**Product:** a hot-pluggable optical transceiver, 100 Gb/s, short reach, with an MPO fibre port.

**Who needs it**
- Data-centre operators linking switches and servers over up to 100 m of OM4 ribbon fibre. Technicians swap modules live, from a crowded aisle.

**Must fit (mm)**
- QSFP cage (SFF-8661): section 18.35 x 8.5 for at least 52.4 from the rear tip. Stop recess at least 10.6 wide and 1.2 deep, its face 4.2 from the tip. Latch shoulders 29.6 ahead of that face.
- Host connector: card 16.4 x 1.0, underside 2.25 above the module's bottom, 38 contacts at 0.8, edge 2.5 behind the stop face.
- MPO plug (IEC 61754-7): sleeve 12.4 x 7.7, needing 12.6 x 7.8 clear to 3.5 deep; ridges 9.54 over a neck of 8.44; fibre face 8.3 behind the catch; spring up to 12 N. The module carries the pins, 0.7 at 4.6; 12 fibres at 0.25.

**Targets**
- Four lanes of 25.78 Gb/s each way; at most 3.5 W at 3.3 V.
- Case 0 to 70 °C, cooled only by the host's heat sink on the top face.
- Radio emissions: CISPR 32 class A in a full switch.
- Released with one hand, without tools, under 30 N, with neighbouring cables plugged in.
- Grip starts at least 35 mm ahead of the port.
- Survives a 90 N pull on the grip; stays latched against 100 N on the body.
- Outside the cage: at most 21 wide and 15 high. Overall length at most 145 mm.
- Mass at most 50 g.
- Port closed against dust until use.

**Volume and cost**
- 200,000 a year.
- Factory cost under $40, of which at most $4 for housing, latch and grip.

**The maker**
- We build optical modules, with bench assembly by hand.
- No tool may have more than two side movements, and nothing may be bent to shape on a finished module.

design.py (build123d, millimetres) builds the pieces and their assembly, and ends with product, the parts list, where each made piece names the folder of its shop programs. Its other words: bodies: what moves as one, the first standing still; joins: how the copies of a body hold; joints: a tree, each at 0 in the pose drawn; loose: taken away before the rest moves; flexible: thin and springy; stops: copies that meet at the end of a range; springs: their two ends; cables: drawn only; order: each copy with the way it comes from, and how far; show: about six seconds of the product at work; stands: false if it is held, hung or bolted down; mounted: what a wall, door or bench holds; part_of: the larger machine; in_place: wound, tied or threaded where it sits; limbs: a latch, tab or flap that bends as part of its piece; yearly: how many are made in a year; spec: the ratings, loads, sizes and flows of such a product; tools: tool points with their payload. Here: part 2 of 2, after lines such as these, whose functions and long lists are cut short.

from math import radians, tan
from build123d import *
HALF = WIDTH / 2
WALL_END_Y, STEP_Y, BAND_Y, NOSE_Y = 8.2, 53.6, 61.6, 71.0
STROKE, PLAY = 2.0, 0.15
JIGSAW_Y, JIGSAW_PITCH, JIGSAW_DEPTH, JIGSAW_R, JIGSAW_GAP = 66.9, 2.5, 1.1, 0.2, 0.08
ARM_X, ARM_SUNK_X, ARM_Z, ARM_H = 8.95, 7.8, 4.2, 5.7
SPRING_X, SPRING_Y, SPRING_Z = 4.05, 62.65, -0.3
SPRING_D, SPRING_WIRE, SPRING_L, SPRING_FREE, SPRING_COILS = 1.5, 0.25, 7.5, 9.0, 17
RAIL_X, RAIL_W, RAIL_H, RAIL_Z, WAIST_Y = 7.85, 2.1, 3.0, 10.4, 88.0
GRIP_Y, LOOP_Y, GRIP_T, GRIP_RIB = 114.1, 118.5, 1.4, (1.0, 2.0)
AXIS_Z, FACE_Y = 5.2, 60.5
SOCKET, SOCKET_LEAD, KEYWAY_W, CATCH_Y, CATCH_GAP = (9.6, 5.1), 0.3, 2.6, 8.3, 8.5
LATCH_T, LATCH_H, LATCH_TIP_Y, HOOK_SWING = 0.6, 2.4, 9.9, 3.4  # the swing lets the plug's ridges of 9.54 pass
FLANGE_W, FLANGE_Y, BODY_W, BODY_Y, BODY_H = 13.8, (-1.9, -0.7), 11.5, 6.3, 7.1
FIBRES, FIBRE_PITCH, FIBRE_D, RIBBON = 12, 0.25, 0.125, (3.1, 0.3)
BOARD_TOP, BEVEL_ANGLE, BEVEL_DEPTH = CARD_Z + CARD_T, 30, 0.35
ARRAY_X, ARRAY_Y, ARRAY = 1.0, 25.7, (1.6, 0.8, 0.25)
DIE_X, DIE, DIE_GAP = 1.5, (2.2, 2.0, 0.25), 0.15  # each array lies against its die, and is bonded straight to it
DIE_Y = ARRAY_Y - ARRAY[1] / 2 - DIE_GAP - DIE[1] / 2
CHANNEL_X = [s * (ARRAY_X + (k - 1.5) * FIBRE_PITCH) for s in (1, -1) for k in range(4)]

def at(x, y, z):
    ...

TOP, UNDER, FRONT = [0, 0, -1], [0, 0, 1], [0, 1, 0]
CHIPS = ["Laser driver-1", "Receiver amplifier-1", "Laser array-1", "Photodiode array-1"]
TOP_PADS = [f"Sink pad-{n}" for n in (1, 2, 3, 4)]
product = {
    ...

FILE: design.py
    "joins": [
        ["Pull tab-1", "Latch slider-1", "overmould"],
        *[[chip, "Circuit board-1", "glue"] for chip in CHIPS],
        ["Lens block-1", "Circuit board-1", "glue"],
        ["Thermal pad-1", "Cover-1", "glue"], *[[pad, "Shell-1", "glue"] for pad in TOP_PADS],
        ["EMI gasket-1", "Shell-1", "glue"],
        ["MT ferrule-1", "MPO receptacle-1", "glue"], ["Shield plate-1", "MT ferrule-1", "glue"],  # epoxy makes the port one unit
        # one bed of conductive epoxy sets the port, fills its flange's slot and earths the shield plate
        ["MPO receptacle-1", "Cover-1", "glue"], ["Shield plate-1", "Cover-1", "glue"],
        ["Circuit board-1", "Cover-1", "glue"],  # plain epoxy fills the play of its notches on the bosses, and cures with the shell screwed down
        ["Label-1", "Cover-1", "glue"],
    ],
    "joints": [
        {"name": "latch", "type": "slide", "on": "module", "moves": "slider", "at": at(0, JIGSAW_Y, ARM_Z), "axis": FRONT, "range": [0, STROKE]},
        {"name": "dust plug", "type": "slide", "on": "module", "moves": "plug", "at": at(0, NOSE_Y, AXIS_Z), "axis": FRONT, "range": [0, 16], "loose": True},
    ],
    "limbs": [{"name": name, "of": "MPO receptacle-1",
               "box": [[min(s * (CATCH_GAP / 2 - 0.1), s * HALF), FLANGE_Y[1] + 0.1, -LATCH_H / 2 - 0.2], [max(s * (CATCH_GAP / 2 - 0.1), s * HALF), LATCH_TIP_Y + 1, LATCH_H / 2 + 0.2]],
               "at": at(s * (SOCKET[0] + LATCH_T) / 2, FACE_Y + FLANGE_Y[1], AXIS_Z), "axis": [0, 0, s], "range": [0, HOOK_SWING]}
              for name, s in (("left hook", 1), ("right hook", -1))],
    "stops": [{"joint": "latch", "at": end, "between": ["Latch slider-1", casting]} for end, casting in ((0, "Shell-1"), (STROKE, "Cover-1"))],
    "springs": [{"copy": f"Return spring-{n}", "from": ["slider", at(x, SPRING_Y, SPRING_Z)], "to": ["module", at(x, SPRING_Y + SPRING_L, SPRING_Z)]}
                for n, x in ((1, SPRING_X), (2, -SPRING_X))],
    # a signal wire and a return wire for each channel, from die to array
    "cables": [{"d": 0.025, "finish": "gold", "through": [["module", at(x + side, DIE_Y + DIE[1] / 2 - 0.08, BOARD_TOP + DIE[2]), [0, 1, -1]],
                                                          ["module", at(x + side, ARRAY_Y - ARRAY[1] / 2 + 0.08, BOARD_TOP + ARRAY[2]), [0, 1, 1]]]}
               for x in CHANNEL_X for side in (-FIBRE_PITCH / 4, FIBRE_PITCH / 4)],
    "order": [
        {"group": "engine", "steps": [
            {"put": ["Circuit board-1"]},
            {"put": CHIPS[2:], "from": TOP, "travel": 5},
            {"put": CHIPS[:2], "from": TOP, "travel": 5},
            {"put": ["Lens block-1"], "from": TOP, "travel": 6},
            {"put": ["MT ferrule-1", "Short MT ferrule-1", "Fibre ribbon-1"], "path": [[0, 1.6, 0], [0, 0, -6]]},
            {"put": ["Ferrule clip-1"], "from": TOP, "travel": 6},
            {"put": ["Guide pin-1", "Guide pin-2"], "from": FRONT, "travel": 12},
            {"put": ["Shield plate-1"], "from": UNDER, "travel": 6},
            {"put": ["MPO receptacle-1"], "from": FRONT, "travel": 12}]},
        {"group": "lid", "steps": [{"put": ["Shell-1"]}, {"put": ["EMI gasket-1", *TOP_PADS], "from": UNDER, "travel": 8}]},
        {"group": "handle", "steps": [{"put": ["Latch slider-1"]}, {"put": ["Pull tab-1"], "from": FRONT, "travel": 8}]},  # moulded in place
        {"put": ["Cover-1"]},
        {"put": ["Thermal pad-1"], "from": TOP, "travel": 10},
        {"put": ["@engine"], "from": TOP, "travel": 12},
        {"put": ["@lid"], "from": TOP, "travel": 12},
        {"put": [f"Screw-{n}" for n in (1, 2, 3, 4)], "from": TOP, "travel": 10},
        {"put": ["@handle"], "from": FRONT, "travel": 42},  # the arms spring out over the stop blocks, and drop into their pockets
        {"put": ["Return spring-1", "Return spring-2"], "in_place": "threaded"},  # through the collar's windows; the tail snaps back against the finger
        {"put": ["Label-1"], "from": UNDER, "travel": 5},
        {"put": ["Dust plug-1"], "from": FRONT, "travel": 16},
    ],
    "show": [{"move": {"dust plug": 16}, "seconds": 1.5}, {"move": {"latch": STROKE}, "seconds": 1}, {"move": {"latch": 0}, "seconds": 0.5},
             {"move": {"latch": STROKE}, "seconds": 1}, {"move": {"latch": 0}, "seconds": 0.5}, {"move": {"dust plug": 0}, "seconds": 1.5}],
    "stands": False,
    "mounted": ["Cover-1", "Shell-1"],
    "part_of": "network switch",
    "spec": {
        "size": [127.5, 18.8, 13.3], "grams": 45, "volts": 3.3, "watts": 2.5,
        # the port's mouth is cast in cover and shell; its socket and hooks are the receptacle's
        "mates": [["Shell-1", "QSFP module"], *[[copy, "MPO adapter"] for copy in ("Shell-1", "Cover-1", "MPO receptacle-1")], ["MT ferrule-1", "MT ferrule"]],
        "swap": {"pull": FRONT, "grip": "Pull tab-1", "release": "latch", "tools": False},
        # a hard pull on the tab, three times the extraction force, and the spring of a plug
        "loads": [{"on": "Pull tab-1", "newtons": 90, "way": FRONT, "at": at(0, LOOP_Y, RAIL_Z)}, {"joint": "latch", "newtons": 90},
                  {"on": "MT ferrule-1", "newtons": 12, "way": [0, -1, 0], "at": at(0, FACE_Y, AXIS_Z)}],
    },
}
